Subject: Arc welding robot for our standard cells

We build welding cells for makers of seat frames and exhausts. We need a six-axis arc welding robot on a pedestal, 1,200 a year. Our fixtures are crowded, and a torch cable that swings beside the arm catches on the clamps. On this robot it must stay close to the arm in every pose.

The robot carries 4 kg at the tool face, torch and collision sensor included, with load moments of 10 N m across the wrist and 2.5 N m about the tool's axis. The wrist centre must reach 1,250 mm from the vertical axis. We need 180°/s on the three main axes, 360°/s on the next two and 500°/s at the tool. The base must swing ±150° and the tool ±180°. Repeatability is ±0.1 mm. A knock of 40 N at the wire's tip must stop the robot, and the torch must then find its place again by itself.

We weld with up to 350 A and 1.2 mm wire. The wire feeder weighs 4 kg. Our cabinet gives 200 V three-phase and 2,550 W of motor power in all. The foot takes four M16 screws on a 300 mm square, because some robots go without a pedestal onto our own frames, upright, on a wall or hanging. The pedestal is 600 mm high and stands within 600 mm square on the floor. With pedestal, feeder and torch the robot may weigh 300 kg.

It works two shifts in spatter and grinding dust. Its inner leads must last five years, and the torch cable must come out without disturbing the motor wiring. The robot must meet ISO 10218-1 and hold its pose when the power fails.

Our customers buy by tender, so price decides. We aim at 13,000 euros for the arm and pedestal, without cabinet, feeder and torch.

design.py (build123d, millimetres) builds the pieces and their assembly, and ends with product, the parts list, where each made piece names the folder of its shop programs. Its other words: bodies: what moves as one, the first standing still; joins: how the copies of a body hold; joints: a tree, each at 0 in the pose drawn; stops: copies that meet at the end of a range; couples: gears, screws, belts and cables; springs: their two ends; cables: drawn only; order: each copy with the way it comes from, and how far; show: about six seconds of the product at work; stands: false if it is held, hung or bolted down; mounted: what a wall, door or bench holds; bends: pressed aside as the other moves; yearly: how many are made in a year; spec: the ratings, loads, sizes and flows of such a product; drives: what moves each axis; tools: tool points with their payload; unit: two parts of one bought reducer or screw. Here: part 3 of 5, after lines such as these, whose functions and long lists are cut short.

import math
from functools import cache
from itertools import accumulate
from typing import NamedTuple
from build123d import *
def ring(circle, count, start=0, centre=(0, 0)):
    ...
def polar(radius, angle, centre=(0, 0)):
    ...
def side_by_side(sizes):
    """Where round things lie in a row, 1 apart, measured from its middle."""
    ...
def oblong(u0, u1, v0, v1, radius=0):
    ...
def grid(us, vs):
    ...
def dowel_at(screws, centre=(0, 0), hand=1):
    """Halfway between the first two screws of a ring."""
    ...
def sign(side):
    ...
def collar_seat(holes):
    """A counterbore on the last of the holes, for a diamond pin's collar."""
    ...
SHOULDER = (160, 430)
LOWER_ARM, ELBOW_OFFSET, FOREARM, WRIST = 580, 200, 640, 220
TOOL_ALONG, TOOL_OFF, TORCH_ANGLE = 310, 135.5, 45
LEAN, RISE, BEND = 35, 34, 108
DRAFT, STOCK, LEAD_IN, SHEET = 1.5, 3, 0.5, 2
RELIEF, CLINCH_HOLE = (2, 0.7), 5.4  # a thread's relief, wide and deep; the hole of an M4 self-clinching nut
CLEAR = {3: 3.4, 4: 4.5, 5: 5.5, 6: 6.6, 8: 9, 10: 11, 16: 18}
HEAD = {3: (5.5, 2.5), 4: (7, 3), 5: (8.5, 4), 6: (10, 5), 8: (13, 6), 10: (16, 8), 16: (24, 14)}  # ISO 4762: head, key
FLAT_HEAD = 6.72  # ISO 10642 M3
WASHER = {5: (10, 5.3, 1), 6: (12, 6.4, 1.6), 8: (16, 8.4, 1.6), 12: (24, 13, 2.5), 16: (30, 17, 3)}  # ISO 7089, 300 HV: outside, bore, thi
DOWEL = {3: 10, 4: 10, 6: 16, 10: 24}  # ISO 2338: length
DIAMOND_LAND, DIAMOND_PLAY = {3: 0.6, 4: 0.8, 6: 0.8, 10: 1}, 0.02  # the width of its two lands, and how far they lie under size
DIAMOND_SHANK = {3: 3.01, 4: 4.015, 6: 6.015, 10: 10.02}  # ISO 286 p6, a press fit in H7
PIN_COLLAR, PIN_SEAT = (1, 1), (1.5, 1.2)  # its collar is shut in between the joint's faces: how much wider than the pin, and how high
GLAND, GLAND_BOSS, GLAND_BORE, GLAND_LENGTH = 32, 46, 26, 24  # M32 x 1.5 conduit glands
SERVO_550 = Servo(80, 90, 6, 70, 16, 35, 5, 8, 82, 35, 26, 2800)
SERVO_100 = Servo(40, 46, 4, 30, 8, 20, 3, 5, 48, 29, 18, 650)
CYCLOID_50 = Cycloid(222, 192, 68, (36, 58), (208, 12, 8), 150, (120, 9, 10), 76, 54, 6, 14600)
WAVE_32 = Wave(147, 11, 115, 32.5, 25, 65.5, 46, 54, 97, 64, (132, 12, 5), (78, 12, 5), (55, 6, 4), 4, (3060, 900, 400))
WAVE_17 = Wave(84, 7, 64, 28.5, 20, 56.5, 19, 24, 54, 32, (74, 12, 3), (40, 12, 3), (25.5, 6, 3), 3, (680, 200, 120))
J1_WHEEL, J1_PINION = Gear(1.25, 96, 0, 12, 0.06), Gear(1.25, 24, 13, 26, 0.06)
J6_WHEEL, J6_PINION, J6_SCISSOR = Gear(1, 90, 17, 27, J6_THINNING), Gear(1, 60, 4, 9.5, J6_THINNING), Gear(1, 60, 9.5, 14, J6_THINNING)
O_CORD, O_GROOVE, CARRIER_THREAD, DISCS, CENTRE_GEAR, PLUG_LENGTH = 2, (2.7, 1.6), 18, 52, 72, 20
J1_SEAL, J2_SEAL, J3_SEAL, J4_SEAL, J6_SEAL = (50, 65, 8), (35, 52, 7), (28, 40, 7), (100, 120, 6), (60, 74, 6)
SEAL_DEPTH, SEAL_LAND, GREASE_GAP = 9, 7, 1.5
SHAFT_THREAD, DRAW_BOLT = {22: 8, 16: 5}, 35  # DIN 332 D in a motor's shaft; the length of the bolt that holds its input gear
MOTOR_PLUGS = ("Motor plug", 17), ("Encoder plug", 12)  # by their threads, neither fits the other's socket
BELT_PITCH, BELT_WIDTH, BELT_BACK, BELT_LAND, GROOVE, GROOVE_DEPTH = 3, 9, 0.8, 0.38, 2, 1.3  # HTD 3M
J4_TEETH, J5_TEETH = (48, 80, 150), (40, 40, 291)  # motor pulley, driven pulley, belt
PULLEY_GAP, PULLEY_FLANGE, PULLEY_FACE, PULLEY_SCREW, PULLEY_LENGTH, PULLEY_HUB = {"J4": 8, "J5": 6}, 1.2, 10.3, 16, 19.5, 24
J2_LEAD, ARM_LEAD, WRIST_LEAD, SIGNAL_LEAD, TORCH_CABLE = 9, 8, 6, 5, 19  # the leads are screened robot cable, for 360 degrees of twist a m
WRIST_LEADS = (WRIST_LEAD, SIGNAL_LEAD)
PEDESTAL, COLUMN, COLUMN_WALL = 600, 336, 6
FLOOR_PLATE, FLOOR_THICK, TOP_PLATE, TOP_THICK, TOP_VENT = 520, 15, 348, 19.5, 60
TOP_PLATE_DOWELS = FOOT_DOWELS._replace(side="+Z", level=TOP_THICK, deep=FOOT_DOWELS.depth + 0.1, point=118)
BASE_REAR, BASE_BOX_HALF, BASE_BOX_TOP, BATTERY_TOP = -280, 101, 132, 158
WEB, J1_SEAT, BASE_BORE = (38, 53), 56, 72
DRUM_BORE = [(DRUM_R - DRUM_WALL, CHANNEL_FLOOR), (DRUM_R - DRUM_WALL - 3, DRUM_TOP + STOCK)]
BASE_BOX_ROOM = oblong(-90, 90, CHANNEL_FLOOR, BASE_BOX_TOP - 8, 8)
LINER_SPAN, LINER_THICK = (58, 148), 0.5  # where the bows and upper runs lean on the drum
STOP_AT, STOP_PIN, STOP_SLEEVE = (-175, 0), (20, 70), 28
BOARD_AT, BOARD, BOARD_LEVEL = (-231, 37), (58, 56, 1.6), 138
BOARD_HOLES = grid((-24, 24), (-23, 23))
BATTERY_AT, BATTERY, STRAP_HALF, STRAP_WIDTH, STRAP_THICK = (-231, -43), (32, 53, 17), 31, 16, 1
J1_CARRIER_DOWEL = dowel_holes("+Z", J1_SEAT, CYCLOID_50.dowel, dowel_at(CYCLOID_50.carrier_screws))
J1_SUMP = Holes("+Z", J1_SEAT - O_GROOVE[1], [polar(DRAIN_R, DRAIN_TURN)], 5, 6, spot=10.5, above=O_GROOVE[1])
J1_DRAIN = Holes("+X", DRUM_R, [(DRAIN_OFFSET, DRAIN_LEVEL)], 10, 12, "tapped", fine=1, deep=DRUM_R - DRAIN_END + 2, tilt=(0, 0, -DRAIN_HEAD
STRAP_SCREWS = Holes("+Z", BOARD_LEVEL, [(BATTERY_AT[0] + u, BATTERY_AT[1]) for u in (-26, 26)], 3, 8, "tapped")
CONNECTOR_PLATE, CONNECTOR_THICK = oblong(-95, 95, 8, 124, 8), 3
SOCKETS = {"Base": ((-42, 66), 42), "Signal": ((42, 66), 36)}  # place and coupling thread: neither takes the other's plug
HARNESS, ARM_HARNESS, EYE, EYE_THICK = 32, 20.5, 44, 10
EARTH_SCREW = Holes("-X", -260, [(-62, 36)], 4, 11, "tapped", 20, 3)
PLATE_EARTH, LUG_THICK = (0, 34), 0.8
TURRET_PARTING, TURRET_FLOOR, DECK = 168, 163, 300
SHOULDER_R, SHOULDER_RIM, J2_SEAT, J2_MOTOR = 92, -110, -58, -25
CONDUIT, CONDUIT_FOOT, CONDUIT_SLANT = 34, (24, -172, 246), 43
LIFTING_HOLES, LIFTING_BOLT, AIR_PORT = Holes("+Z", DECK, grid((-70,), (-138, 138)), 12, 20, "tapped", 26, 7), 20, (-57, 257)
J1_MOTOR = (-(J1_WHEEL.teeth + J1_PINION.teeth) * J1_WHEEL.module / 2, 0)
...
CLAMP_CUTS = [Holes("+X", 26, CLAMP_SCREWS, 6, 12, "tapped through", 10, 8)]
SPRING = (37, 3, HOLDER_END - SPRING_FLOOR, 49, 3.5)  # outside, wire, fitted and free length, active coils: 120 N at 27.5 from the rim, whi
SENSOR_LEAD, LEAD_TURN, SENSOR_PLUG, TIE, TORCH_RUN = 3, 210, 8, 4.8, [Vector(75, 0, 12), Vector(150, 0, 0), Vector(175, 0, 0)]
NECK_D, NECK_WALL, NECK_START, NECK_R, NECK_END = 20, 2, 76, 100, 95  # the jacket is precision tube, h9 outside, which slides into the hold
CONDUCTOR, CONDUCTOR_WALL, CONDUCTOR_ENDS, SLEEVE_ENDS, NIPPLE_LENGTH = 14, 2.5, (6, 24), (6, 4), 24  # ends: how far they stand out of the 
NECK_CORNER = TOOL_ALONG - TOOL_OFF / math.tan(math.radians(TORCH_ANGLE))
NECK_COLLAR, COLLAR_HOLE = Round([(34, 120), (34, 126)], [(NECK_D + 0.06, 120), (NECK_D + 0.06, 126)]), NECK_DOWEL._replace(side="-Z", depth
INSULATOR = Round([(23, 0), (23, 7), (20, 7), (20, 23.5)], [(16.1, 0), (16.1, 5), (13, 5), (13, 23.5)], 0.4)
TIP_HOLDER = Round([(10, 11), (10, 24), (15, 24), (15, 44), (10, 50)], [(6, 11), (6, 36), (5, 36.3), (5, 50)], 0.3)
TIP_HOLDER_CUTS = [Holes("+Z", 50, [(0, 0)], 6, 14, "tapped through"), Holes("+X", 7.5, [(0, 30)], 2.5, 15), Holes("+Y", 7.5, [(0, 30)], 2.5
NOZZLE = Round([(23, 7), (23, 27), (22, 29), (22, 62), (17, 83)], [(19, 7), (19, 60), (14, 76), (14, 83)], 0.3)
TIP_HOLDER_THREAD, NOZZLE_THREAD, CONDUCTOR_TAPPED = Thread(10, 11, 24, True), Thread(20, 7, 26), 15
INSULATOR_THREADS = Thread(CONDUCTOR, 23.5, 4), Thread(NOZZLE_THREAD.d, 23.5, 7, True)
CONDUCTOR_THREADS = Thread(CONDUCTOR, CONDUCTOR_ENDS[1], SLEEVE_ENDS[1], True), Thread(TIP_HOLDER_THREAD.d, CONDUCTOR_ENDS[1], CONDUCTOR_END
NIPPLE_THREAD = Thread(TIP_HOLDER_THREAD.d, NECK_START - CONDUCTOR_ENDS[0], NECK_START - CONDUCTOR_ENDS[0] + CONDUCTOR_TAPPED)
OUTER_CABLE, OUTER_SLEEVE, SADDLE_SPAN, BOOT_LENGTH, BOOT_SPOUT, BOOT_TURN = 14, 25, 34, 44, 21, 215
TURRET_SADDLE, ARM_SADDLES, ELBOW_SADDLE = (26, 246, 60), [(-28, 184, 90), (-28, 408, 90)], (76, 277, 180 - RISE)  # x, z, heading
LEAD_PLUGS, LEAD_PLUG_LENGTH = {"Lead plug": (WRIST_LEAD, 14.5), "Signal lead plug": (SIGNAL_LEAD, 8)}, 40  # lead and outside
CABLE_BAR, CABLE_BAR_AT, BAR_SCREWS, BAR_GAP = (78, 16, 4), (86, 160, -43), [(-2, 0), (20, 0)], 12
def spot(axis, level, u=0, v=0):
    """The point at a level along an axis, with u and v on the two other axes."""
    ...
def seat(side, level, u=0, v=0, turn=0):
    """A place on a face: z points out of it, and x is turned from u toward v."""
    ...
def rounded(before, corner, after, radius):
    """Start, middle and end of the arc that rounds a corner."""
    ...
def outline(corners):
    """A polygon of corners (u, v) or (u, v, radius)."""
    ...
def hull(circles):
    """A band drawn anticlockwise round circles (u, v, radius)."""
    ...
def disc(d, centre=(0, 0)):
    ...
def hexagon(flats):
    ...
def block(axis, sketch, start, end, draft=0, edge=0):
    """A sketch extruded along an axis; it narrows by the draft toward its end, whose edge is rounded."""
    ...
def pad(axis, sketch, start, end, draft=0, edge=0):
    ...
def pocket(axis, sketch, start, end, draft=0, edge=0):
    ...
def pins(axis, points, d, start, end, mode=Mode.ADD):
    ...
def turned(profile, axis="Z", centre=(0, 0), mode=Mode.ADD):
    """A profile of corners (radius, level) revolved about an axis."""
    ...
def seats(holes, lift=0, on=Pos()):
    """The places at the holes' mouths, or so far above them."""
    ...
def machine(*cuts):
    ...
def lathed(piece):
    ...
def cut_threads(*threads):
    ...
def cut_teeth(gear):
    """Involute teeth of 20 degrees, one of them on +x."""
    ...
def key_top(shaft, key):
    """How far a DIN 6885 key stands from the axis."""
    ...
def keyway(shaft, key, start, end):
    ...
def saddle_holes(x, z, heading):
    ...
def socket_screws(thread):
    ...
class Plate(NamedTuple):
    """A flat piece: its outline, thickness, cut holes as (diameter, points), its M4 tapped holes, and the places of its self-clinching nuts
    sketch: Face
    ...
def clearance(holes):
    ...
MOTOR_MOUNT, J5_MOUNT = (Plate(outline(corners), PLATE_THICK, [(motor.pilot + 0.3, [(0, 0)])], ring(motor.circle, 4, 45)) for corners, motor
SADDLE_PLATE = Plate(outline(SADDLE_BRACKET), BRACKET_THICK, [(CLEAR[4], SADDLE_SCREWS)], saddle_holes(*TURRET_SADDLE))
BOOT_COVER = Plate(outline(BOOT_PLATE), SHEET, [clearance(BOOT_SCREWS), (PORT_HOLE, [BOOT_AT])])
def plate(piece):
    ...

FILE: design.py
def make_saddle_bracket():
    return plate(SADDLE_PLATE)


def make_boot_plate():
    return plate(BOOT_COVER)


def j4_guard_outline(edge):
    """Round over the pulley, with a tongue to its posts; the skirt's bend starts at the edge."""
    with BuildSketch() as s:
        add(hull([(*J4_AXIS, J4_GUARD_R), *((*post, 8) for post in J4_GUARD_SCREWS.points)]))
        add(outline(oblong(edge - 20, edge, 0, 2 * ELBOW_OFFSET)), mode=Mode.SUBTRACT)
        for d, points in clearance(J4_GUARD_SCREWS), (J4_GUARD_EYE, [J4_AXIS]):
            with Locations(*points):
                Circle(d / 2, mode=Mode.SUBTRACT)
    return s.face()


def make_j4_belt_guard():
    t, face, edge = GUARD_THICK, J4_GUARD_SCREWS.level, SKIRT_AT + 3 * GUARD_THICK
    with BuildPart() as p:
        pad("X", j4_guard_outline(edge), face - t, face)
        pad("Z", outline([(face - t, edge), (face - t, SKIRT_AT - t, 2 * t), (SKIRT_END, SKIRT_AT - t), (SKIRT_END, SKIRT_AT), (face, SKIRT_AT, t), (face, edge)]), ELBOW_OFFSET - SKIRT_HALF, ELBOW_OFFSET + SKIRT_HALF)
    return p.part


def slotted_plate(piece, ears):
    with BuildPart() as p:
        add(plate(piece))
        with BuildSketch():  # slots that tension the belt
            with Locations(*ears):
                SlotOverall(8.5, CLEAR[4])
        extrude(amount=piece.thick, mode=Mode.SUBTRACT)
    return p.part


def make_motor_plate():
    return slotted_plate(MOTOR_MOUNT, PLATE_EARS)


def make_j5_motor_plate():
    return slotted_plate(J5_MOUNT, J5_EARS)


def make_cable_bar():
    length, width, thick = CABLE_BAR
    return plate(Plate(outline(oblong(-length / 2, length / 2, -width / 2, width / 2, 3)), thick, [(CLEAR[4], BAR_SCREWS)]))


def make_battery_strap():
    half, top, t, r = BATTERY[0] / 2 + STRAP_THICK, BATTERY[2], STRAP_THICK, STRAP_THICK
    side = [(half, top, r), (half, 0, r + t), (STRAP_HALF, 0), (STRAP_HALF, t), (half + t, t, r), (half + t, top + t, r + t)]
    with BuildPart() as p:
        pad("Y", outline(side + [(-c[0], *c[1:]) for c in side[::-1]]), -STRAP_WIDTH / 2, STRAP_WIDTH / 2)
        with Locations(*[(x - BATTERY_AT[0], 0) for x, y in STRAP_SCREWS.points]):
            Hole(CLEAR[3] / 2)
    return p.part


def make_feeder_bracket():
    t, r, front = BRACKET_THICK, BRACKET_BEND, ELBOW_REAR - SHEET
    edge = -BRACKET_HALF - r
    with BuildPart() as p:
        pad("Y", outline([(SHELF_END, SHELF - t), (front, SHELF - t, r + t), (front, BRACKET_TOP), (front - t, BRACKET_TOP), (front - t, SHELF, r), (SHELF_END, SHELF)]), -BRACKET_HALF, BRACKET_HALF)
        chamfer(p.edges().filter_by(Axis.X).group_by(Axis.Z)[-1], BRACKET_CORNER)
        pad("X", outline([(edge + r, SHELF), (edge - r - t, SHELF, r + t), (edge - r - t, APRON[0][1]), (edge - r, APRON[0][1]), (edge - r, SHELF - t, r), (edge + r, SHELF - t)]), APRON[0][0], APRON[-1][0])
        pad("Y", outline(APRON), APRON_SIDE, APRON_SIDE + t)
        for d, points in clearance(BRACKET_SCREWS), (BRACKET_EYE, [J4_AXIS]):
            pins("X", points, d, front - t, front, Mode.SUBTRACT)
        pins("Y", saddle_holes(*APRON_SADDLE), 4, APRON_SIDE, APRON_SIDE + t, Mode.SUBTRACT)
        with BuildSketch(Plane.XY.offset(SHELF)):  # slots that set the torch cable's slack
            with Locations(*FEEDER_FEET):
                SlotOverall(*FEEDER_SLOT)
        extrude(amount=-t, mode=Mode.SUBTRACT)
    return p.part


def make_feeder_insulator():
    return plate(Plate(outline(INSULATOR_OUTLINE), FEEDER_PAD, [(BUSH_HOLE, FEEDER_FEET)]))


def make_j1_stop_block():
    with BuildPart() as p:
        pad("Z", outline(STOP_OUTLINE), 0, STOP_FLANGE)
        pad("Z", outline(STOP_TOOTH), STOP_FLANGE, STOP_HIGH)
        machine(STOP_HOLES)
    return p.part


# ---------------------------------------------------------------- turned pieces
def round_piece(piece, *cuts):
    with BuildPart() as p:
        lathed(piece)
        machine(*cuts)
    return p.part


def make_j1_cable_pipe():
    return round_piece(PIPE)


def make_j1_wheel():
    with BuildPart() as p:
        lathed(WHEEL_BLANK)
        machine(WHEEL_SCREWS)
        cut_teeth(J1_WHEEL)
    return p.part


def make_j1_pinion():
    with BuildPart() as p:
        lathed(J1_PINION_BLANK)
        keyway(SERVO_550.shaft, SERVO_550.key, 0, J1_PINION.end)
        machine(J1_PINION_SCREW)
        cut_teeth(J1_PINION)
    return p.part


def make_j4_cap():
    return round_piece(J4_CAP, *J4_CAP_CUTS)


def make_j4_shaft():
    return round_piece(J4_SHAFT, *J4_SHAFT_CUTS)


def make_j4_sleeve():
    return round_piece(J4_SLEEVE)


def make_j5_sleeve():
    return round_piece(J5_SLEEVE)


def pulley_radius(teeth):
    return teeth * BELT_PITCH / (2 * math.pi) - BELT_LAND


def cut_grooves(teeth, start, end):
    with BuildSketch(Plane.XY.offset(start)) as grooves:
        with PolarLocations(pulley_radius(teeth) - GROOVE_DEPTH + GROOVE, teeth):
            SlotOverall(2 * GROOVE, GROOVE)
    extrude(grooves.sketch, end - start, mode=Mode.SUBTRACT)


def driven_pulley(blank, teeth, screws):
    with BuildPart() as p:
        lathed(blank)
        machine(screws)
        cut_grooves(teeth, 0, blank.outside[-1][1])
    return p.part


def make_j4_pulley():
    return driven_pulley(J4_PULLEY, J4_TEETH[1], J4_PULLEY_SCREWS)


def make_j5_pulley():
    return driven_pulley(J5_PULLEY, J5_TEETH[1], J5_PULLEY_SCREWS)


def make_tool_flange():
    with BuildPart() as p:
        lathed(TOOL_FLANGE)
        cut_threads(FLANGE_THREAD)
        machine(TOOL_SCREWS, TOOL_DOWEL, collar_seat(TOOL_DOWEL), WHEEL_WINDOWS)
        cut_teeth(J6_WHEEL)
    return p.part


def make_j6_ring_nut():
    with BuildPart() as p:
        lathed(J6_NUT)
        cut_threads(NUT_THREAD)
        machine(J6_NUT_HOLES)
    return p.part


def make_j6_clamp_ring():
    with BuildPart() as p:
        add(tube(*J6_CLAMP))
        with Locations(*[(*point, J6_CLAMP[2]) for point in J6_CLAMP_SCREWS.points]):
            CounterSinkHole(CLEAR[3] / 2, FLAT_HEAD / 2, counter_sink_angle=90)
    return p.part


def make_j6_pinion():
    with BuildPart() as p:
        lathed(J6_PINION_BLANK)
        keyway(GEARHEAD[4], 3, 0, J6_PINION_BLANK.bore[-1][1])
        machine(*J6_PINION_CUTS)
        cut_teeth(J6_PINION)
    return p.part


def make_j6_scissor_gear():
    with BuildPart() as p:
        lathed(J6_SCISSOR_BLANK)
        machine(*J6_SCISSOR_CUTS)
        cut_teeth(J6_SCISSOR)
    return p.part


def make_j6_gear_spring():
    with BuildPart() as p:
        with BuildSketch(Plane.XZ):
            with Locations((C_SPRING_R, 0)):
                Circle(C_SPRING_WIRE / 2)
        revolve(axis=Axis.Z, revolution_arc=360 - 2 * C_SPRING_GAP)
    return p.part


def make_j6_motor_can():
    with BuildPart() as p:
        lathed(CAN_TUBE)
        pins("Y", [(0, CAN_SCREW_AT - CAN_SPAN[0])], CLEAR[4], -CAN, CAN, Mode.SUBTRACT)
    return p.part


def make_can_cap():
    return round_piece(CAN_CAP, CAN_CAP_HOLE)


def make_sensor_mount():
    return round_piece(MOUNT, *MOUNT_CUTS)


def make_spring_seat():
    return round_piece(SPRING_SEAT, SWITCH_HOLES)


def make_sensor_housing():
    return round_piece(SENSOR, *SENSOR_CUTS)


def make_seat_ring():
    return round_piece(SEAT_RING, *KEY_SLOTS, *KEY_VEES)


def make_torch_holder():
    return round_piece(HOLDER, *HOLDER_CUTS, *KEY_HOLES)


def make_torch_clamp():
    return round_piece(TORCH_CLAMP, *CLAMP_CUTS)


def make_neck_collar():
    return round_piece(NECK_COLLAR, COLLAR_HOLE, collar_seat(COLLAR_HOLE))


def tube(outside, inside, length):
    with BuildPart() as p:
        with BuildSketch():
            Circle(outside / 2)
            Circle(inside / 2, mode=Mode.SUBTRACT)
        extrude(amount=length)
    return p.part


def make_torch_cable_guide():
    return tube(GUIDE, GUIDE - 2 * GUIDE_WALL, GUIDE_SPAN[1] - GUIDE_SPAN[0])


def make_sensor_spring():
    return tube(SPRING[0], SPRING[0] - 2 * SPRING[1], SPRING[2])


NECK_PATH = [Vector(0, 0, NECK_START), Vector(0, 0, NECK_CORNER), Vector(0, *polar(NECK_END, 90 + TORCH_ANGLE, (0, NECK_CORNER)))]
NOZZLE_PLACE = Pos(NECK_PATH[2]) * Rot(TORCH_ANGLE, 0, 0)


def on_nozzle(along, off=0):
    return (NOZZLE_PLACE * Pos(off, 0, along)).position


def neck_tube(outside, inside, ends=(0, 0)):
    bend = rounded(*NECK_PATH, NECK_R)
    with BuildPart() as p:
        with BuildLine():
            Line((0, 0, NECK_START - ends[0]), bend[0])
            ThreePointArc(*bend)
            Line(bend[2], on_nozzle(ends[1]))
        with BuildSketch(Plane.XY.offset(NECK_START - ends[0])):
            Circle(outside / 2)
            Circle(inside / 2, mode=Mode.SUBTRACT)
        sweep()
    return p.part


def make_torch_neck():
    return neck_tube(NECK_D, NECK_D - 2 * NECK_WALL)


def make_neck_conductor():
    with BuildPart() as p:
        add(neck_tube(CONDUCTOR, CONDUCTOR - 2 * CONDUCTOR_WALL, CONDUCTOR_ENDS))
        cut_threads(NIPPLE_THREAD)
        add(NOZZLE_PLACE * block("Z", disc(CONDUCTOR_THREADS[1].d), *CONDUCTOR_THREADS[1][1:3]), mode=Mode.SUBTRACT)
    return p.part


def make_tip_holder():
    with BuildPart() as p:
        lathed(TIP_HOLDER)
        cut_threads(TIP_HOLDER_THREAD)
        machine(*TIP_HOLDER_CUTS)
    return p.part


def make_gas_nozzle():
    with BuildPart() as p:
        lathed(NOZZLE)
        cut_threads(NOZZLE_THREAD)
    return p.part


def make_battery_board():
    with BuildPart() as p:
        with BuildSketch():
            Rectangle(*BOARD[:2])
            with Locations(*BOARD_HOLES):
                Circle(3.2 / 2, mode=Mode.SUBTRACT)
        extrude(amount=BOARD[2])
    return p.part


# ---------------------------------------------------------------- bought units and standard parts
PLAY = 0.03  # between the fixed and the turning parts of a unit
SPIGOT_PLAY = 0.03  # a side, for h7 in H7 of every size


def revolved(profile):
    with BuildPart() as p:
        turned(profile)
    return p.part


def servo_outline(motor, diagonal):
    with BuildSketch() as s:
        Rectangle(motor.frame, motor.frame)
        Rectangle(diagonal, diagonal, rotation=45, mode=Mode.INTERSECT)
    return s.face()


def servo_body(motor):
    return servo_outline(motor, motor.circle - HEAD[motor.screw][0] - 3)


def servo_sockets(motor):
    """How far behind the flange the power and the encoder socket lie, on the +x side. Small motors have leads."""
    return (motor.stator - 16, motor.stator + motor.brake / 2) if motor.frame > 60 else ()


def add_socket(motor, which):
    for behind in servo_sockets(motor)[which:which + 1]:
        pad("X", outline(oblong(-12, 12, -behind - 12, -behind + 12, 2)), motor.frame / 2 - 1, motor.frame / 2 + 3)
        pins("X", [(0, -behind)], MOTOR_PLUGS[which][1], motor.frame / 2 - 5, motor.frame / 2 + 3, Mode.SUBTRACT)


def make_servo_stator(motor):
    """The flange's face lies on z = 0, and the shaft points up."""
    journal = motor.shaft / 2 + 1.5 + PLAY
    with BuildPart() as p:
        pad("Z", servo_outline(motor, motor.circle + 2.4 * motor.screw), -motor.flange, 0)
        pad("Z", servo_body(motor), -motor.stator, -motor.flange)
        chamfer(p.faces().sort_by(Axis.Z)[0].edges(), 0.8)
        turned([(0, 0), (motor.pilot / 2 - SPIGOT_PLAY, 0), (motor.pilot / 2 - SPIGOT_PLAY, 2.5), (motor.pilot / 2 - 0.5, 3), (0, 3)])
        pins("Z", ring(motor.circle, 4, 45), CLEAR[motor.screw], -motor.flange, 0, Mode.SUBTRACT)
        pins("Z", [(0, 0)], motor.frame / 2 + 1, 8 - motor.stator, -motor.flange - 6, Mode.SUBTRACT)
        Hole(journal)
        add_socket(motor, 0)
    return p.part


def make_servo_brake(motor):
    end = -motor.stator - motor.brake
    with BuildPart() as p:
        pad("Z", servo_body(motor), end, -motor.stator)
        chamfer(p.edges().filter_by(Plane.XY), 0.8)
        pins("Z", [(0, 0)], 0.7 * motor.frame + 1, -motor.stator - 6, -motor.stator, Mode.SUBTRACT)
        pins("Z", [(0, 0)], motor.shaft + 4, end, -motor.stator, Mode.SUBTRACT)
        add_socket(motor, 1)
    return p.part


def make_servo_encoder(motor):
    start = -motor.stator - motor.brake
    with BuildPart() as p:
        pad("Z", disc(0.8 * motor.frame), start, start - motor.encoder, 2, 0.05 * motor.frame)
        pins("Z", [(0, 0)], 0.5 * motor.frame + 2, start - 10, start, Mode.SUBTRACT)
    return p.part


def shaft_thread(motor):
    d = SHAFT_THREAD[motor.shaft]
    return [(0, 0)], d, motor.reach, motor.reach - 2.5 * d


def make_servo_rotor(motor):
    """Keyed shaft, magnets, brake disc and code disc."""
    r, j, f, rear = motor.shaft / 2, motor.shaft / 2 + 1.5, motor.frame, -motor.stator - motor.brake
    with BuildPart() as p:
        turned([(0, motor.reach), (r - 0.5, motor.reach), (r, motor.reach - 0.5), (r, 3), (j, 3), (j, rear - 6), (0, rear - 6)])
        for d, start, end in (f / 2, 8.1 - motor.stator, -motor.flange - 6.1), (0.7 * f, -motor.stator - 5.5, -motor.stator - 0.5), (f / 2, rear - 7, rear - 5):
            pins("Z", [(0, 0)], d, start, end)
        pad("Z", outline(oblong(0, key_top(motor.shaft, motor.key), -motor.key / 2, motor.key / 2)), 0.35 * motor.reach, motor.reach - 2)
        if motor.shaft in SHAFT_THREAD:
            pins("Z", *shaft_thread(motor), Mode.SUBTRACT)
    return p.part


def make_cycloid_case(unit):
    """The carrier's face lies on z = 0."""
    r, out, eye, (low, high), (circle, count, thread) = unit.carrier / 2 + PLAY, unit.pilot / 2 - SPIGOT_PLAY, unit.gear / 2 + GREASE_GAP, unit.flange, unit.case_screws
    with BuildPart() as p:
        turned([(r, 6), (out, 6), (out, low), (unit.d / 2, low), (unit.d / 2, high), (out, high), (out, high + 2), (out - O_GROOVE[1], high + 2), (out - O_GROOVE[1], high + 2 + O_GROOVE[0]),
                (out, high + 2 + O_GROOVE[0]), (out, unit.length - 1), (out - 1, unit.length), (eye, unit.length), (eye, DISCS), (r, DISCS), (r, 46), (r - 6, 46), (r - 6, 26), (r, 26)])
        pins("Z", ring(circle, count), CLEAR[thread] if unit is CYCLOID_50 else thread, low, high, Mode.SUBTRACT)
        pins("Z", [dowel_at(unit.case_screws)], unit.dowel + PLAY, low, high, Mode.SUBTRACT)
    return p.part


def make_cycloid_carrier(unit):
    """The hollow unit has a bearing for its centre gear, a seal's seat and a grease way."""
    r, bore, (circle, count, thread) = unit.carrier / 2 - SPIGOT_PLAY, unit.gear / 2 + PLAY, unit.carrier_screws
    with BuildPart() as p:
        turned([(0, 0), (r - 0.5, 0), (r, 0.5), (r, 26 - PLAY), (r - 6.5, 26 - PLAY), (r - 6.5, 46 + PLAY), (r, 46 + PLAY), (r, DISCS - 0.5), (0, DISCS - 0.5)])
        if unit is CYCLOID_50:
            turned([(0, DISCS), (bore, DISCS), (bore, 40 + PLAY), (bore + 3.5, 40 + PLAY), (bore + 3.5, 30 - PLAY), (bore, 30 - PLAY), (bore, 9), (27, 9), (27, J1_SEAL[2]),
                    (J1_SEAL[1] / 2, J1_SEAL[2]), (J1_SEAL[1] / 2, 0), (0, 0)], mode=Mode.SUBTRACT)
            pins("Z", J1_SUMP.points, J1_SUMP.d, 0, DISCS, Mode.SUBTRACT)
        else:
            Hole(unit.gear / 2 + GREASE_GAP)
        pins("Z", ring(circle, count), thread, 0, CARRIER_THREAD, Mode.SUBTRACT)
        pins("Z", [dowel_at(unit.carrier_screws)], unit.dowel + PLAY, 0, 10, Mode.SUBTRACT)
    return p.part


def make_centre_gear(unit):
    r, bore = unit.gear / 2, unit.bore / 2
    with BuildPart() as p:
        turned([(bore, 10), (r, 10), (r, 30), (r + 3, 30), (r + 3, 40), (r, 40), (r, CENTRE_GEAR), (bore, CENTRE_GEAR)])
        pins("Z", WHEEL_SCREWS.points, 4, CENTRE_GEAR - 9, CENTRE_GEAR, Mode.SUBTRACT)
    return p.part


def draw_bolt_seat(motor):
    """How far from the motor's flange the bolt's head bears."""
    return motor.reach + DRAW_BOLT - 2 * SHAFT_THREAD[motor.shaft]

def make_input_gear(unit, motor, wall):
    """It comes loose with its reducer, and is keyed and bolted to the shaft of a motor that stands behind a wall."""
    r, start, end, bolt = unit.gear / 2, -16, unit.length - 1, SHAFT_THREAD[motor.shaft]
    with BuildPart() as p:
        turned([(CLEAR[bolt] / 2, start), (r, start), (r, end - 3), (r - 1, end), (CLEAR[bolt] / 2, end)])
        pins("Z", [(0, 0)], unit.bore, start, motor.reach - wall, Mode.SUBTRACT)
        keyway(motor.shaft, motor.key, start, motor.reach - wall)
        pins("Z", [(0, 0)], HEAD[bolt][0] + 2, draw_bolt_seat(motor) - wall, end, Mode.SUBTRACT)
    return p.part


def wave_end(unit):
    return unit.out + 1 - unit.length


def make_wave_housing(unit):
    """The flange seats on z = 0."""
    r, bore, seat_r = unit.body / 2 - SPIGOT_PLAY, unit.shaft / 2 + 0.45, unit.output / 2 + 0.45
    with BuildPart() as p:
        turned([(bore, -unit.depth), (r - 0.8, -unit.depth), (r, 0.8 - unit.depth), (r, 0), (unit.d / 2, 0), (unit.d / 2, unit.flange), (r, unit.flange), (r, unit.out - 3), (seat_r, unit.out - 3), (seat_r, 2), (bore, 2)])
        pins("Z", ring(*unit.case_screws[:2]), unit.case_screws[2] + 0.5, 0, unit.flange, Mode.SUBTRACT)
        pins("Z", [dowel_at(unit.case_screws)], unit.dowel + PLAY, 0, unit.flange, Mode.SUBTRACT)
    return p.part


def make_wave_output(unit):
    r, bore, (circle, count, thread) = unit.output / 2 - SPIGOT_PLAY, unit.shaft / 2 + 0.45, unit.output_screws
    with BuildPart() as p:
        turned([(bore, 2.3), (r, 2.3), (r, unit.out - 0.5), (r - 0.5, unit.out), (bore, unit.out)])
        pins("Z", ring(circle, count), thread, unit.out - 1.7 * thread, unit.out, Mode.SUBTRACT)
        pins("Z", [dowel_at(unit.output_screws)], unit.dowel + PLAY, unit.out - 6, unit.out, Mode.SUBTRACT)
    return p.part


def make_wave_input(unit):
    low, (circle, count, thread) = wave_end(unit), unit.input_screws
    with BuildPart() as p:
        turned([(unit.bore / 2, low), (unit.end / 2, low), (unit.end / 2, -unit.depth - 0.4), (unit.shaft / 2, -unit.depth - 0.4), (unit.shaft / 2, unit.out + 1), (unit.bore / 2, unit.out + 1)])
        pins("Z", ring(circle, count), thread, low, low + 5, Mode.SUBTRACT)
    return p.part


def make_gearhead_housing():
    """Its face seats on z = 0, and the motor is screwed to its rear."""
    nose, nose_length, body, length, shaft, reach = GEARHEAD
    with BuildPart() as p:
        turned([(8 + PLAY, 0), (nose / 2 - SPIGOT_PLAY, 0), (nose / 2 - SPIGOT_PLAY, -nose_length), (body / 2 - 0.1, -nose_length), (body / 2 - 0.1, -length), (SERVO_100.pilot / 2, -length), (SERVO_100.pilot / 2, 4 - length),
                (8 + PLAY, 4 - length), (8 + PLAY, -20), (13, -20), (13, -6), (8 + PLAY, -6)])
        pins("Z", ring(38, 4, 45), 4, -8, 0, Mode.SUBTRACT)
        pins("Z", ring(SERVO_100.circle, 4, 45), 4, -length, 8 - length, Mode.SUBTRACT)
        for side in (-1, 1):
            pins("Y", [(0, CAN_SCREW_AT - GEARHEAD_SEAT)], 4, side * 21, side * 30, Mode.SUBTRACT)
    return p.part


def make_gearhead_output():
    shaft, reach = GEARHEAD[4:]
    with BuildPart() as p:
        turned([(0, -12), (12.5, -12), (12.5, -6.1), (8, -6.1), (8, PINION_SEAT), (shaft / 2, PINION_SEAT), (shaft / 2, reach), (2, reach), (2, reach - 10), (0, reach - 10)])
        pad("Z", outline(oblong(3, key_top(shaft, 3), -1.5, 1.5)), PINION_SEAT + 1, reach - 1)
    return p.part


def make_gearhead_input():
    end = 4.5 - GEARHEAD[3]
    with BuildPart() as p:
        turned([(0, -12.1), (12.5, -12.1), (12.5, -19.9), (8, -19.9), (8, end), (SERVO_100.shaft / 2, end), (SERVO_100.shaft / 2, -15), (0, -15)])
        keyway(SERVO_100.shaft, SERVO_100.key, end, -15)
    return p.part


def make_bearing_outer(bearing):
    bore, d, width = bearing
    mid = (bore + d) / 4
    return revolved([(mid + 1, 0), (d / 2, 0, 0.5), (d / 2, width, 0.5), (mid + 1, width), (mid + 1, 0.75 * width), (mid + 2.5, width / 2), (mid + 1, 0.25 * width)])


def make_bearing_inner(bearing):
    bore, d, width = bearing
    mid = (bore + d) / 4 - PLAY
    return revolved([(bore / 2, 0, 0.5), (mid - 1, 0), (mid - 1, 0.25 * width), (mid + 1, 0.25 * width), (mid + 2.5, width / 2), (mid + 1, 0.75 * width), (mid - 1, 0.75 * width), (mid - 1, width), (bore / 2, width, 0.5)])


def make_shaft_seal(seal):
    r, out, width = seal[0] / 2, seal[1] / 2, seal[2]
    return revolved([(r + 1, 0), (out, 0), (out, width - 0.6), (out - 0.4, width), (out - 1.6, width), (out - 1.6, 1.6), (r + 2.4, 1.6), (r + 2, width - 1), (r, width - 1), (r, width - 2)])


def make_o_ring(bore):
    with BuildPart() as p:
        Torus((bore + O_CORD) / 2, O_CORD / 2)
    return p.part


def make_motor_pulley(teeth, motor):
    r, top = pulley_radius(teeth), PULLEY_FLANGE + PULLEY_FACE
    with BuildPart() as p:
        pins("Z", [(0, 0)], 2 * r, PULLEY_FLANGE, top)
        cut_grooves(teeth, PULLEY_FLANGE, top)
        for d, start, end in (2 * r + 4, 0, PULLEY_FLANGE), (2 * r + 4, top, top + PULLEY_FLANGE), (PULLEY_HUB, top, PULLEY_LENGTH):
            pins("Z", [(0, 0)], d, start, end)
        Hole(motor.shaft / 2)
        keyway(motor.shaft, motor.key, 0, PULLEY_LENGTH)
        pins("Y", [(0, PULLEY_SCREW)], 4, 0, PULLEY_HUB, Mode.SUBTRACT)
    return p.part


def make_belt(teeth, span):
    """Round the motor's pulley at the origin and the driven one on +x."""
    r1, r2 = pulley_radius(teeth[0]), pulley_radius(teeth[1])
    slant, thick = math.degrees(math.asin((r2 - r1) / span)), BELT_BACK + BELT_LAND
    with BuildPart() as p:
        pad("Z", hull([(0, 0, r1 + thick), (span, 0, r2 + thick)]), -BELT_WIDTH / 2, BELT_WIDTH / 2)
        pocket("Z", hull([(0, 0, r1), (span, 0, r2)]), -BELT_WIDTH / 2, BELT_WIDTH / 2)
        runs = [polar(k * BELT_PITCH, side * slant, polar(r1, side * (90 + slant))) for side in (-1, 1) for k in range(4, int(span / BELT_PITCH) - 3)]
        wraps = [q for q in ring(2 * r1, teeth[0]) if q[0] < -r1 / 8] + [q for q in ring(2 * r2, teeth[1], 0, (span, 0)) if q[0] > span + 1]
        pins("Z", runs + wraps, GROOVE - 0.2, -BELT_WIDTH / 2, BELT_WIDTH / 2)
    return p.part


def make_cap_screw(d, length):
    head, key = HEAD[d]
    with BuildPart() as p:
        turned([(0, -length), (0.4 * d, -length), (d / 2, 0.1 * d - length), (d / 2, 0), (head / 2, 0), (head / 2, 0.9 * d), (head / 2 - 0.1 * d, d), (0, d)])
        pocket("Z", hexagon(key), 0.45 * d, d)
    return p.part


def make_button_screw(length):  # ISO 7380 M4
    with BuildPart() as p:
        turned([(0, -length), (1.6, -length), (2, 0.4 - length), (2, 0), (3.8, 0), (3.8, 0.5), (2.6, 2.2, 1.5), (0, 2.2)])
        pocket("Z", hexagon(2.5), 0.9, 2.2)
    return p.part


def make_countersunk_screw(length):  # ISO 10642 M3
    with BuildPart() as p:
        turned([(0, -length), (1.2, -length), (1.5, 0.3 - length), (1.5, 1.5 - FLAT_HEAD / 2), (FLAT_HEAD / 2, 0), (0, 0)])
        pocket("Z", hexagon(2), -1.1, 0)
    return p.part


def make_lifting_bolt():  # ISO 4017 M12
    with BuildPart() as p:
        pins("Z", [(0, 0)], LIFTING_HOLES.d, -LIFTING_BOLT, 0)
        pad("Z", hexagon(18), 0, 7.5)
    return p.part


def make_air_port():
    with BuildPart() as p:
        pins("Z", [(0, 0)], 16, -12, 0)
        pad("Z", hexagon(22), 0, 8)
        pins("Z", [(0, 0)], 13, 8, 10)
        pocket("Z", hexagon(6), 5, 10)
    return p.part


def make_air_port_nut():  # ISO 4035 M16 x 1.5
    with BuildPart() as p:
        pad("Z", hexagon(24), 0, 8)
        Hole(8)
    return p.part


def make_set_screw(d, length):
    with BuildPart() as p:
        turned([(0, -length), (0.4 * d, -length), (d / 2, 0.1 * d - length), (d / 2, 0), (0, 0)])
        pocket("Z", hexagon(d / 2), -0.5 * d, 0)
    return p.part


def make_clinch_nut():
    return revolved([(2, -0.9), (CLINCH_HOLE / 2, -0.9), (CLINCH_HOLE / 2, 0), (3.95, 0), (3.95, 2), (2, 2)])


def make_dowel(d, length):
    return revolved([(0, 0), (0.4 * d, 0), (d / 2, 0.1 * d), (d / 2, length - 0.1 * d), (0.4 * d, length), (0, length)])


def make_diamond_pin(d, length):
    """Its round half is pressed in up to the collar; the other half is relieved on +x and -x."""
    shank, r, land, half = DIAMOND_SHANK[d] / 2, (d - DIAMOND_PLAY) / 2, DIAMOND_LAND[d] / 2, length / 2
    collar, shoulder = (d + PIN_COLLAR[0]) / 2, half - PIN_COLLAR[1]
    with BuildPart() as p:
        turned([(0, 0), (0.4 * d, 0), (shank, 0.1 * d), (shank, shoulder), (collar, shoulder), (collar, half), (r, half), (r, length - 0.1 * d), (0.4 * d, length), (0, length)])
        pocket("Z", disc(2 * d) - outline([(0.35 * d, 0), (land, r), (-land, r), (-0.35 * d, 0), (-land, -r), (land, -r)]), half, length)
    return p.part


def make_grease_nipple():  # DIN 71412 A M6
    with BuildPart() as p:
        turned([(0, -5), (3, -5), (3, 3), (2, 5), (3.25, 7, 1), (2.2, 9.5), (0, 9.5)])
        pad("Z", hexagon(7), 0, 3)
    return p.part


def make_buffer():
    d, high = BUFFER
    return revolved([(0, -11), (4, -11), (4, 0), (d / 2, 0), (d / 2, high, 3), (0, high)])


def make_grommet(hole, bores, wall):
    r = hole / 2
    with BuildPart() as p:
        turned([(0, -2), (r + 1, -2), (r + 1.5, 0), (r, 0), (r, wall), (r + 3, wall), (r + 3, wall + 3, 2), (0, wall + 3)])
        for d, y in zip(bores, side_by_side(bores)):
            pins("Z", [(0, y)], d, -2, wall + 3, Mode.SUBTRACT)
    return p.part


def make_j5_grommet():
    """It plugs the sleeve's mouth, and is cupped where the leads start to bend."""
    r = J5_SLEEVE.bore[0][0] / 2
    with BuildPart() as p:
        turned([(0, -10), (r - 0.5, -10), (r + 0.2, -8), (r + 0.2, 0), (r + 2.5, 0), (r + 2.5, 1.5, 0.5), (r - 1, 1.5, 1), (r - 1, -4), (0, -4)])
        for d, y in zip(WRIST_LEADS, side_by_side(WRIST_LEADS)):
            pins("Z", [(0, y)], d, -10, 0, Mode.SUBTRACT)
    return p.part


def make_root_bush():
    r = ROOT_PILOT / 2 + 0.3
    with BuildPart() as p:
        turned([(GUIDE / 2 + 0.5, 0), (r - 1, 0), (r, 2), (r, 10), (GUIDE / 2 - 0.15, 10), (GUIDE / 2 - 0.15, 2)])
        for d, at in J4_LEADS:
            pins("Z", [at], d, 0, 10, Mode.SUBTRACT)
    return p.part


def make_throat_bush():
    r, grip, seat_depth = THROAT / 2 + 0.3, GUIDE / 2 - 0.15, GUIDE_SPAN[1] - THROAT_AT
    return revolved([(grip + 1, 0), (r - 1.3, 0), (r, 3), (r, 10), (GUIDE / 2 - GUIDE_WALL, 10, 3), (GUIDE / 2 - GUIDE_WALL, seat_depth), (grip, seat_depth), (grip, 1)])


def make_harness_bush(bundle):
    r = EYE / 2
    return revolved([(bundle / 2, -10, 2), (r - 0.5, -10), (r + 0.5, -7), (r + 0.5, 0), (r + 3, 0), (r + 3, 3), (bundle / 2, 3, 2)])


def make_channel_liner():
    (r0, z0), (r1, z1) = DRUM_BORE
    wall = [(r0 + (r1 - r0) * (z - z0) / (z1 - z0), z) for z in LINER_SPAN]
    with BuildPart() as p:
        turned(wall + [(r - LINER_THICK, z) for r, z in wall[::-1]])
        pocket("X", outline(BASE_BOX_ROOM), BASE_REAR, 0)
    return p.part


def make_lead_clip():
    """Two leads run along x."""
    with BuildPart() as p:
        pad("X", outline([(5, 0), (5, 1), (7 - LEAD_REACH, 1), (7 - LEAD_REACH, 8, 3), (-7 - LEAD_REACH, 8, 3), (-7 - LEAD_REACH, 0, 3)]), -5, 5)
        for d, off in zip(WRIST_LEADS, side_by_side(WRIST_LEADS)):
            pins("X", [(-LEAD_REACH - off, 4)], d, -5, 5, Mode.SUBTRACT)
        Hole(CLEAR[4] / 2)
    return p.part


def make_lead_guide():
    """Two leads run along x, free to slide and turn."""
    with BuildPart() as p:
        pad("X", outline([(5, 0), (5, 1), (8 - LEAD_REACH, 1), (8 - LEAD_REACH, 9, 3), (-8 - LEAD_REACH, 9, 3), (-8 - LEAD_REACH, 0, 3)]), -5, 5)
        pocket("X", outline(oblong(-7 - LEAD_REACH, 7 - LEAD_REACH, 0.8, 8, 2.5)), -5, 5)
        Hole(CLEAR[4] / 2)
    return p.part


def make_p_clip(d, wall, reach, screw, width):
    """What it grips runs along x."""
    r, toe = d / 2 + wall, -reach - screw - 1
    with BuildPart() as p:
        pad("X", outline([(toe, 0), (r, 0, r - 0.1), (r, 2 * r, r - 0.1), (-r, 2 * r, r - 0.1), (-r, wall, 1), (toe, wall)]), -width / 2, width / 2)
        pins("X", [(0, r)], d, -width / 2, width / 2, Mode.SUBTRACT)
        pins("Z", [(0, -reach)], CLEAR[screw], 0, wall, Mode.SUBTRACT)
    return p.part


def make_guard_bush():
    r, t = J4_GUARD_EYE / 2, GUARD_THICK
    return revolved([(r - 1.5, -1.2), (r, -1.2), (r + 0.5, 0), (r, 0), (r, t), (r + 2.5, t), (r + 2.5, t + 1.5, 1), (r - 1.5, t + 1.5, 2.5)])


def make_cable_tie(*bundle):
    """Drawn tight round circles (u, v, radius), with its head on the first."""
    with BuildPart() as p:
        band = hull(bundle)
        pad("Z", Face(band.outer_wire().offset_2d(1)), -TIE / 2, TIE / 2)
        pad("Z", outline(oblong(-bundle[0][2] - 5, 0, -3, 3, 1)), -TIE / 2 - 1, TIE / 2 + 1)
        pocket("Z", band, -TIE, TIE)
    return p.part


def make_lead_plug(lead, d):
    half = [(lead / 2, LEAD_PLUG_LENGTH / 2), (lead / 2 + 1, LEAD_PLUG_LENGTH / 2), (d / 2 - 0.3, 12), (d / 2 - 0.3, 6), (d / 2, 6)]
    return revolved(half + [(r, -z) for r, z in half[::-1]])


def make_earth_lug():
    with BuildPart() as p:
        pad("Z", hull([(0, 0, 4), (8, 0, 1.7)]), 0, LUG_THICK)
        pins("X", [(0, 2.2)], 4, 6.5, 12)
        Hole(4.3 / 2)
    return p.part


def make_insulating_bush():
    (bore, d, length), (collar, thick) = BUSH, BUSH_COLLAR
    return revolved([(bore / 2, -length), (d / 2, -length), (d / 2, 0), (collar / 2, 0), (collar / 2, thick), (bore / 2, thick)])


def make_conduit_gland():
    """Two ribs lock in the conduit's corrugations."""
    r, socket = GLAND_BOSS / 2 - 2.5, CONDUIT / 2 + 0.2
    ribs = [corner for z in (19, 14) for corner in ((socket, z), (socket - 1, z - 0.5), (socket - 1, z - 2), (socket, z - 2))]
    with BuildPart() as p:
        pad("Z", hexagon(2 * r - 2), 0, 6)
        turned([(0, -11), (GLAND / 2, -11), (GLAND / 2, 6), (r, 6), (r, GLAND_LENGTH, 2), (0, GLAND_LENGTH)])
        turned([(0, GLAND_LENGTH), (socket, GLAND_LENGTH), *ribs, (socket, 4), (GLAND_BORE / 2, 4, 1), (GLAND_BORE / 2, -10), (GLAND_BORE / 2 + 1, -11), (0, -11)], mode=Mode.SUBTRACT)
    return p.part


def make_base_socket(thread):
    r = thread / 2
    with BuildPart() as p:
        pad("Z", outline(oblong(-r - 7, r + 7, -r - 7, r + 7, 5)), 0, 4)
        turned([(0, -14), (r + 0.5, -14), (r + 0.5, 4), (r, 4), (r, 24), (0, 24)])
        pins("Z", socket_screws(thread), CLEAR[4], 0, 4, Mode.SUBTRACT)
    return p.part


def make_base_plug(thread):
    r = thread / 2
    return revolved([(r, 10), (r + 7, 10, 1), (r + 7, 34, 1), (r + 4, 34), (r + 4, 62, 4), (r - 4, 76), (r - 2, 76), (r - 2, 90, 2), (0, 90), (0, 24), (r, 24)])


def make_motor_plug(thread):
    r = thread / 2
    return revolved([(0, -7), (r, -7), (r, 0), (r + 2, 0), (r + 2, 9), (r + 0.5, 9), (r + 0.5, 14), (r - 2.5, PLUG_LENGTH), (0, PLUG_LENGTH)])


def make_cable_boot():
    with BuildPart() as p:
        turned([(0, -13), (8, -13), (8, 0), (27, 0), (26, 42, 13), (0, 42)])
        turned([(0, 0), (19, 0), (17, 32), (10, BOOT_LENGTH), (0, BOOT_LENGTH)], "X", (0, BOOT_SPOUT))
    return p.part


def make_cable_plug():
    return revolved([(0, -12), (OUTER_CABLE / 2, -12), (OUTER_CABLE / 2, 32), (9.5, 36), (9.5, 70), (8.5, 72), (8.5, 112, 4), (0, 112)])


def make_saddle():
    r, half = OUTER_CABLE / 2, SADDLE_SPAN / 2 + 6
    with BuildPart() as p:
        pad("X", outline([(-r - 1.5, 0), (r + 1.5, 0), (r + 1.5, 2 * r + 1.5, r + 1.4), (-r - 1.5, 2 * r + 1.5, r + 1.4)]), -7, 7)
        pad("Z", outline(oblong(-7, 7, -half, half, 4)), 0, 1.5)
        pocket("X", outline([(-r, 0), (r, 0), (r, 2 * r, r - 0.1), (-r, 2 * r, r - 0.1)]), -7, 7)
        pins("Z", saddle_holes(0, 0, 0), CLEAR[4], 0, 1.5, Mode.SUBTRACT)
    return p.part


def make_battery_pack():
    with BuildPart() as p:
        Box(*BATTERY, align=(Align.CENTER, Align.CENTER, Align.MIN))
        fillet(p.edges().filter_by(Axis.Y), 6)
    return p.part


def make_wire_feeder():
    """Four rolls under two pressure arms, the gear motor on the far side, wire inlet behind and torch socket in front."""
    rear, front, near, far, top = FEEDER
    floor, rolls = SHELF + FEEDER_PAD, (rear + 36, front - 40)
    with BuildPart() as p:
        pad("Y", outline(oblong(rear, front, floor, top, 7)), far, near, 0, 3)
        pocket("Y", outline(oblong(rear + 14, front - 18, ELBOW_OFFSET - 36, top - 5, 8)), near, near + 16)
        for roll in grid(rolls, (ELBOW_OFFSET - 15.5, ELBOW_OFFSET + 15.5)):
            turned([(0, near - 1), (5, near - 1), (5, near + 3), (15, near + 3), (15, near + 17), (0, near + 17)], "Y", roll)
        for x in rolls:
            turned([(0, top - 1), (4, top - 1), (4, top + 6), (9, top + 6), (9, top + 24, 3), (0, top + 24)], centre=(x - 18, near + 20))
        turned([(0, far - 1), (38, far - 1), (38, far + 22, 3), (30, far + 22), (30, FEEDER_MOTOR, 5), (0, FEEDER_MOTOR)], "Y", FEEDER_DRIVE)
        turned([(0, rear - 18), (8, rear - 18), (11, rear - 8), (11, rear + 1), (0, rear + 1)], "X", J4_AXIS)
        turned([(0, front - 1), (22, front - 1), (22, front + 16, 2), (15, front + 16), (15, front + 34, 2), (0, front + 34)], "X", J4_AXIS)
        pins("Z", FEEDER_FEET, 6, floor, floor + 11, Mode.SUBTRACT)
    return p.part


def make_shock_switch():
    with BuildPart() as p:
        pins("Z", [(0, 0)], 5, SWITCH_TAIL, 31)
        pad("Z", hexagon(7), 10, 12.5)
        pins("Z", [(0, 0)], 2.5 + 2 * PLAY, 16, 31, Mode.SUBTRACT)
    return p.part


def make_switch_plunger():  # set to touch the holder, and locked
    return revolved([(0, 26), (1.25, 26), (1.25, HOLDER_END, 1), (0, HOLDER_END)])


def make_cable_nipple():
    r, thread = NECK_D / 2 - NECK_WALL, NIPPLE_THREAD.d / 2
    with BuildPart() as p:
        turned([(3, -NIPPLE_LENGTH), (r, -NIPPLE_LENGTH), (r, 0), (thread, 0), (thread, 12), (3, 12)])
        for side in (-1, 1):
            pocket("X", outline(oblong(-r, r, -12, -4)), side * (r - 1), side * (r + 1))
    return p.part


def make_nozzle_insulator():
    with BuildPart() as p:
        lathed(INSULATOR)
        cut_threads(*INSULATOR_THREADS)
    return p.part


def make_contact_tip():
    return revolved([(0.7, -9), (3, -9), (3, 0), (4, 0), (4, 22), (2.5, 31), (0.7, 31)])


# ---------------------------------------------------------------- places, bodies and order of assembly
BASE_FRAME = Pos(0, 0, PEDESTAL)
ARM_FRAME = BASE_FRAME * Pos(spot("Y", 0, *SHOULDER)) * Rot(0, -LEAN, 0)
ELBOW_FRAME = ARM_FRAME * Pos(0, 0, LOWER_ARM) * Rot(0, LEAN - RISE, 0)
FORE_FRAME = ELBOW_FRAME * Pos(0, 0, ELBOW_OFFSET)
WRIST_FRAME = FORE_FRAME * Pos(FOREARM, 0, 0) * Rot(0, BEND, 0)
TOOL_FRAME = WRIST_FRAME * seat("+X", WRIST)
FRAMES = {"base": BASE_FRAME, "turret": BASE_FRAME, "J1 input": BASE_FRAME, "J1 rotor": BASE_FRAME, "J2 rotor": BASE_FRAME, "lower arm": ARM_FRAME,
          "elbow": ELBOW_FRAME, "J3 rotor": ELBOW_FRAME, "J4 input": ELBOW_FRAME, "J4 rotor": ELBOW_FRAME, "forearm": FORE_FRAME, "J5 input": FORE_FRAME, "J5 rotor": FORE_FRAME,
          "wrist": WRIST_FRAME, "J6 pinion": WRIST_FRAME, "J6 rotor": WRIST_FRAME, "flange": TOOL_FRAME, "torch": TOOL_FRAME}
PLACES, BODIES, SCREW_SIZES, PRESSED = {}, {body: [] for body in FRAMES}, set(), []


def heading(place, way):
    return (place * Pos(way)).position - place.position


def copies(piece, body, *places):
    """Gives a body copies of a piece, at places in its frame, and returns their names."""
    known = PLACES.setdefault(piece, [])
    names = [f"{piece}-{len(known) + k + 1}" for k in range(len(places) or 1)]
    known += [FRAMES[body] * place for place in places or [Pos()]]
    BODIES[body] += names
    return names


def step(names, body, side, travel):
    return {"put": names, "from": heading(FRAMES[body], spot(side, sign(side)) if isinstance(side, str) else side), "travel": travel}


def put(piece, body, side, travel, *places):
    return step(copies(piece, body, *places), body, side, travel)


def fit(piece, body, travel, *places):
    """Pieces that come in along their own z."""
    return put(piece, body, heading(places[0], (0, 0, 1)), travel, *places)


def screws(d, length, body, places, sunk=5):
    SCREW_SIZES.add((d, length))
    return fit(f"Screw M{d}x{length}", body, length + sunk, *places)


def on_washers(d, length, body, places):
    return fit(f"Washer M{d}", body, length, *places), screws(d, length, body, [place * Pos(0, 0, WASHER[d][2]) for place in places])


def pressed(host, going):
    """A step whose pieces are pressed into another, or onto it."""
    PRESSED.extend((name, f"{host}-1") for name in going["put"])
    return going


def diamond_pin(holes, body, host, centre=(0, 0), on=Pos(), sunk=PIN_SEAT[1]):
    """In the last of the holes, with its relief toward the joint's centre. It isn't sunk where the other piece has the collar's seat."""
    length, (u, v) = DOWEL[holes.d], holes.points[-1]
    place = seat(holes.side, holes.level, u, v, math.degrees(math.atan2(v - centre[1], u - centre[0])))
    return pressed(host, fit(f"Diamond pin {holes.d}x{length}", body, length + 5, on * place * Pos(0, 0, PIN_COLLAR[1] - sunk - length / 2)))


def pin_pair(holes, body, host, on=Pos(), sunk=PIN_SEAT[1]):
    """For a joint without a pilot: a round dowel and a diamond pin."""
    length = DOWEL[holes.d]
    return pressed(host, fit(f"Dowel {holes.d}x{length}", body, length + 5, seats(holes, -length / 2, on)[0])), diamond_pin(holes, body, host, holes.points[0], on, sunk)


def servo(name, body, rotor, place, turn=0):
    return [*(c for part in ("stator", "brake", "encoder") for c in copies(f"{name} {part}", body, place)), *copies(f"{name} rotor", rotor, place * Rot(0, 0, turn))]


def plug_places(motor, place):
    return [place * seat("+X", motor.frame / 2 + 3, 0, -behind) for behind in servo_sockets(motor)]


def motor_plugs(body, motor, place):
    return [fit(name, body, 10, socket) for (name, thread), socket in zip(MOTOR_PLUGS, plug_places(motor, place))]


def cycloid(axis, unit, case, carrier, place, *more):
    """The reducer with its O-ring, at a place in the frame of its carrier's body."""
    at = FRAMES[case].inverse() * FRAMES[carrier] * place
    return [{"put": [*copies(f"{axis} reducer case", case, at * Rot(0, 0, CASE_TURN[axis])), *copies(f"{axis} reducer carrier", carrier, place), *more]},
            fit(f"{axis} O-ring", case, 20, at * Pos(0, 0, unit.flange[1] + 2 + O_GROOVE[0] / 2))]


def gear_drive(axis, body, motor, place, unit_place, turn=0):
    """An arm motor, with its reducer's input gear keyed and bolted to the shaft."""
    rotor = f"{axis} rotor"
    return {"group": f"{axis} drive", "steps": [
        {"put": servo(f"{axis} motor", body, rotor, place, turn)}, fit(f"{axis} reducer input gear", rotor, 50, unit_place),
        screws(SHAFT_THREAD[motor.shaft], DRAW_BOLT, rotor, [place * Pos(0, 0, draw_bolt_seat(motor))], 30)]}


def input_seals(axis, body, host, place):
    return pressed(host, fit(f"{axis} shaft seal", body, 70, place * Pos(0, 0, -SEAL_DEPTH))), fit(f"{axis} carrier O-ring", body, 60, place * Pos(0, 0, O_CORD / 2 - O_GROOVE[1]))


def belt_drive(axis, body, place, name, motor, mount):
    """A wrist motor on its plate, with its pulley; x points to the driven pulley."""
    pulley = place * Pos(0, 0, PULLEY_GAP[axis])
    return {"group": f"{axis} drive", "steps": [
        {"put": servo(name, body, f"{axis} rotor", place)}, fit(mount, body, 40, place),
        screws(4, 10, body, [place * seat("-Z", -motor.flange, *point) for point in ring(motor.circle, 4, 45)]),
        fit(f"{axis} motor pulley", f"{axis} rotor", 30, pulley), fit("Set screw M4x6", f"{axis} rotor", 12, pulley * seat("+Y", motor.shaft / 2 + 6, 0, PULLEY_SCREW))]}


def belt(axis, body, place):  # endless: slipped on slack, then tensioned by the plate's slots
    return {"put": copies(f"{axis} belt", body, place * Pos(0, 0, PULLEY_GAP[axis] + PULLEY_FLANGE + PULLEY_FACE / 2)), "in_place": "wound"}


def bearing(name, shaft, outer, inner, place, side):
    """Pressed onto its shaft by the inner ring; the outer ring slides into its housing later."""
    rings = copies(f"{name} outer ring", outer, place) + copies(f"{name} inner ring", inner, FRAMES[inner].inverse() * FRAMES[outer] * place)
    PRESSED.append((rings[1], f"{shaft}-1"))
    return step(rings, outer, side, 35)


def with_nuts(name, piece, body, place, side, inner="-Z", *more):
    """A cover gets its self-clinching nuts on its inner face, and then goes on."""
    cover = copies(name, body, place)
    nuts = pressed(name, fit("Clinch nut M4", body, 10, *[place * seat(inner, piece.thick * (inner == "+Z"), *point) for point in piece.nuts]))
    return {"group": name.lower(), "steps": [{"put": cover}, nuts, *more]}, step([f"@{name.lower()}"], body, side, 20)


def saddle(body, face, where):
    place = seat("-Y", face, *where)
    return [fit("Cable saddle", body, 25, place), fit("Button screw M4x6", body, 12, *[place * Pos(*point, 1.5) for point in saddle_holes(0, 0, 0)])]


CASE_TURN = {"J1": 0, "J2": LEAN, "J3": LEAN - RISE}
J1_UNIT, J2_UNIT, J3_UNIT = seat("+Z", J1_SEAT), seat("-Y", J2_SEAT, *SHOULDER), seat("-Y", J3_SEAT)
J4_UNIT, J5_UNIT, J6_UNIT = seat("+X", J4_SEAT, *J4_AXIS), seat("+Y", J5_SEAT, *TIP), seat("+X", GEARHEAD_SEAT, *CAN_AT, J6_SLANT)
J1_SERVO, J2_SERVO, J3_SERVO = seat("-Z", TURRET_FLOOR, *J1_MOTOR, 90), seat("-Y", J2_MOTOR, *SHOULDER, 180), seat("-Y", J3_MOTOR)
J4_SERVO, J5_SERVO, J6_SERVO = seat("-X", J4_MOTOR, *LOBE, J4_SLANT + 180), seat("-Y", J5_MOTOR, *J5_MOTOR_AT, J5_SLANT), J6_UNIT * Pos(0, 0, -GEARHEAD[3])
J1_MESH, J6_MESH = 180 / J1_PINION.teeth, 180 / J6_PINION.teeth
SCISSOR_PLACE, PINION_END = J6_UNIT * Pos(0, 0, PINION_SEAT) * Rot(0, 0, J6_MESH), J6_PINION_BLANK.bore[-1][1]
WHEEL_PLACE, PINION_PLACE = J1_UNIT * Pos(0, 0, CENTRE_GEAR - 2), J1_SERVO * Pos(0, 0, 11.5) * Rot(0, 0, J1_MESH)
J4_PULLEY_PLACE, J5_PULLEY_PLACE = J4_UNIT * seat("-Z", wave_end(WAVE_32) + 3), J5_UNIT * seat("-Z", wave_end(WAVE_17) + 3)
SHAFT_PLACE, CAP_PLACE, STOP_PLACE = seat("+X", J4_OUTPUT), seat("+X", ELBOW_FRONT, *J4_AXIS), seat("-Z", STOP_SCREWS.level, -STOP_AT[0])
BASE_LUG, PLATE_LUG = seats(EARTH_SCREW)[0], seat("+X", BASE_REAR + 2, *PLATE_EARTH)
SOCKET_PLACES = {name: seat("-X", BASE_REAR - CONNECTOR_THICK, *at) for name, (at, thread) in SOCKETS.items()}
GROMMET_PLACES = {"Lid": seat("+Z", DECK, *LID_GROMMET, -90), "Neck": seat("+Y", 15, *J3_OUTLET, 90), "Can": seat("-X", CAN_SPAN[0] + 4, *CAN_INLET, 180), "J5": seat("+Y", WRIST_INSIDE + 2, 0, 0, 90)}
GUARD_PLACE = seat("-Y", FORE_FACE - GUARD_GAP, *TIP, J5_SLANT)
LEAD_CLIPS = [*seats(LEAD_CLIP_SCREW), *(GUARD_PLACE * Pos(*post, GUARD_THICK) for post in GUARD_POSTS)]
LOOP_CLIP = seat("-Y", LOOP_CLIP_SCREW.level, *LOOP_CLIP_SCREW.points[0], -90) * Pos(0, LOOP_REACH)
FLANGE_PLACE, NIPPLE_AT = Pos(0, 0, -FLANGE_FACE), NIPPLE_THREAD.start - NIPPLE_LENGTH
TIE_PLACE = Plane(TORCH_RUN[0], (0, -1, 0), TORCH_RUN[1] - TORCH_RUN[0]).location * Pos(0, 0, 10)
SENSOR_PLUG_PLACE = TIE_PLACE * Pos((TORCH_CABLE + SENSOR_PLUG) / 2, 0, 0)

BOOT_PLACE, ELBOW_SKIN = seat("-X", BOOT_FACE - SHEET, *BOOT_AT, BOOT_TURN), ELBOW_BOX_FACE - SHEET
PLUG_PLACE = seat("-Y", ELBOW_SKIN, *ELBOW_SADDLE) * seat("+X", 0, 0, OUTER_CABLE / 2)

# Screws are class 12.9 and go in with threadlocker, as does the ring nut; motor flanges and covers go on liquid gasket, pressed pipes and sleeves on retaining compound.
ORDER = [
    # pedestal
    {"put": copies("Floor plate", "base", Pos(0, 0, -PEDESTAL))},
    *[put("Column plate", "base", "+Z", PEDESTAL, Pos(0, 0, FLOOR_THICK - PEDESTAL) * Rot(0, 0, 90 * k) * seat("-Y", COLUMN_WALL - COLUMN / 2)) for k in range(4)],
    fit("Top plate", "base", 30, Pos(0, 0, -TOP_THICK)), *pin_pair(TOP_PLATE_DOWELS, "base", "Top plate", Pos(0, 0, -TOP_THICK), sunk=0),
    # J1
    {"group": "J1 reducer", "steps": [*cycloid("J1", CYCLOID_50, "turret", "base", J1_UNIT, *copies("J1 reducer input gear", "J1 input", J1_UNIT)),
                                      fit("J1 wheel", "J1 input", 20, WHEEL_PLACE), screws(4, 16, "J1 input", seats(WHEEL_SCREWS, on=WHEEL_PLACE))]},
    {"group": "foot", "steps": [{"put": copies("Base", "base")}, diamond_pin(J1_CARRIER_DOWEL, "base", "Base"),
                                {"put": copies("Channel liner", "base"), "in_place": "wound"},  # unrolled onto the fettled and painted wall
                                fit("Drain O-ring", "base", 20, *seats(J1_SUMP, O_CORD / 2)), fit("Drain plug", "base", 15, *seats(J1_DRAIN, -2))]},
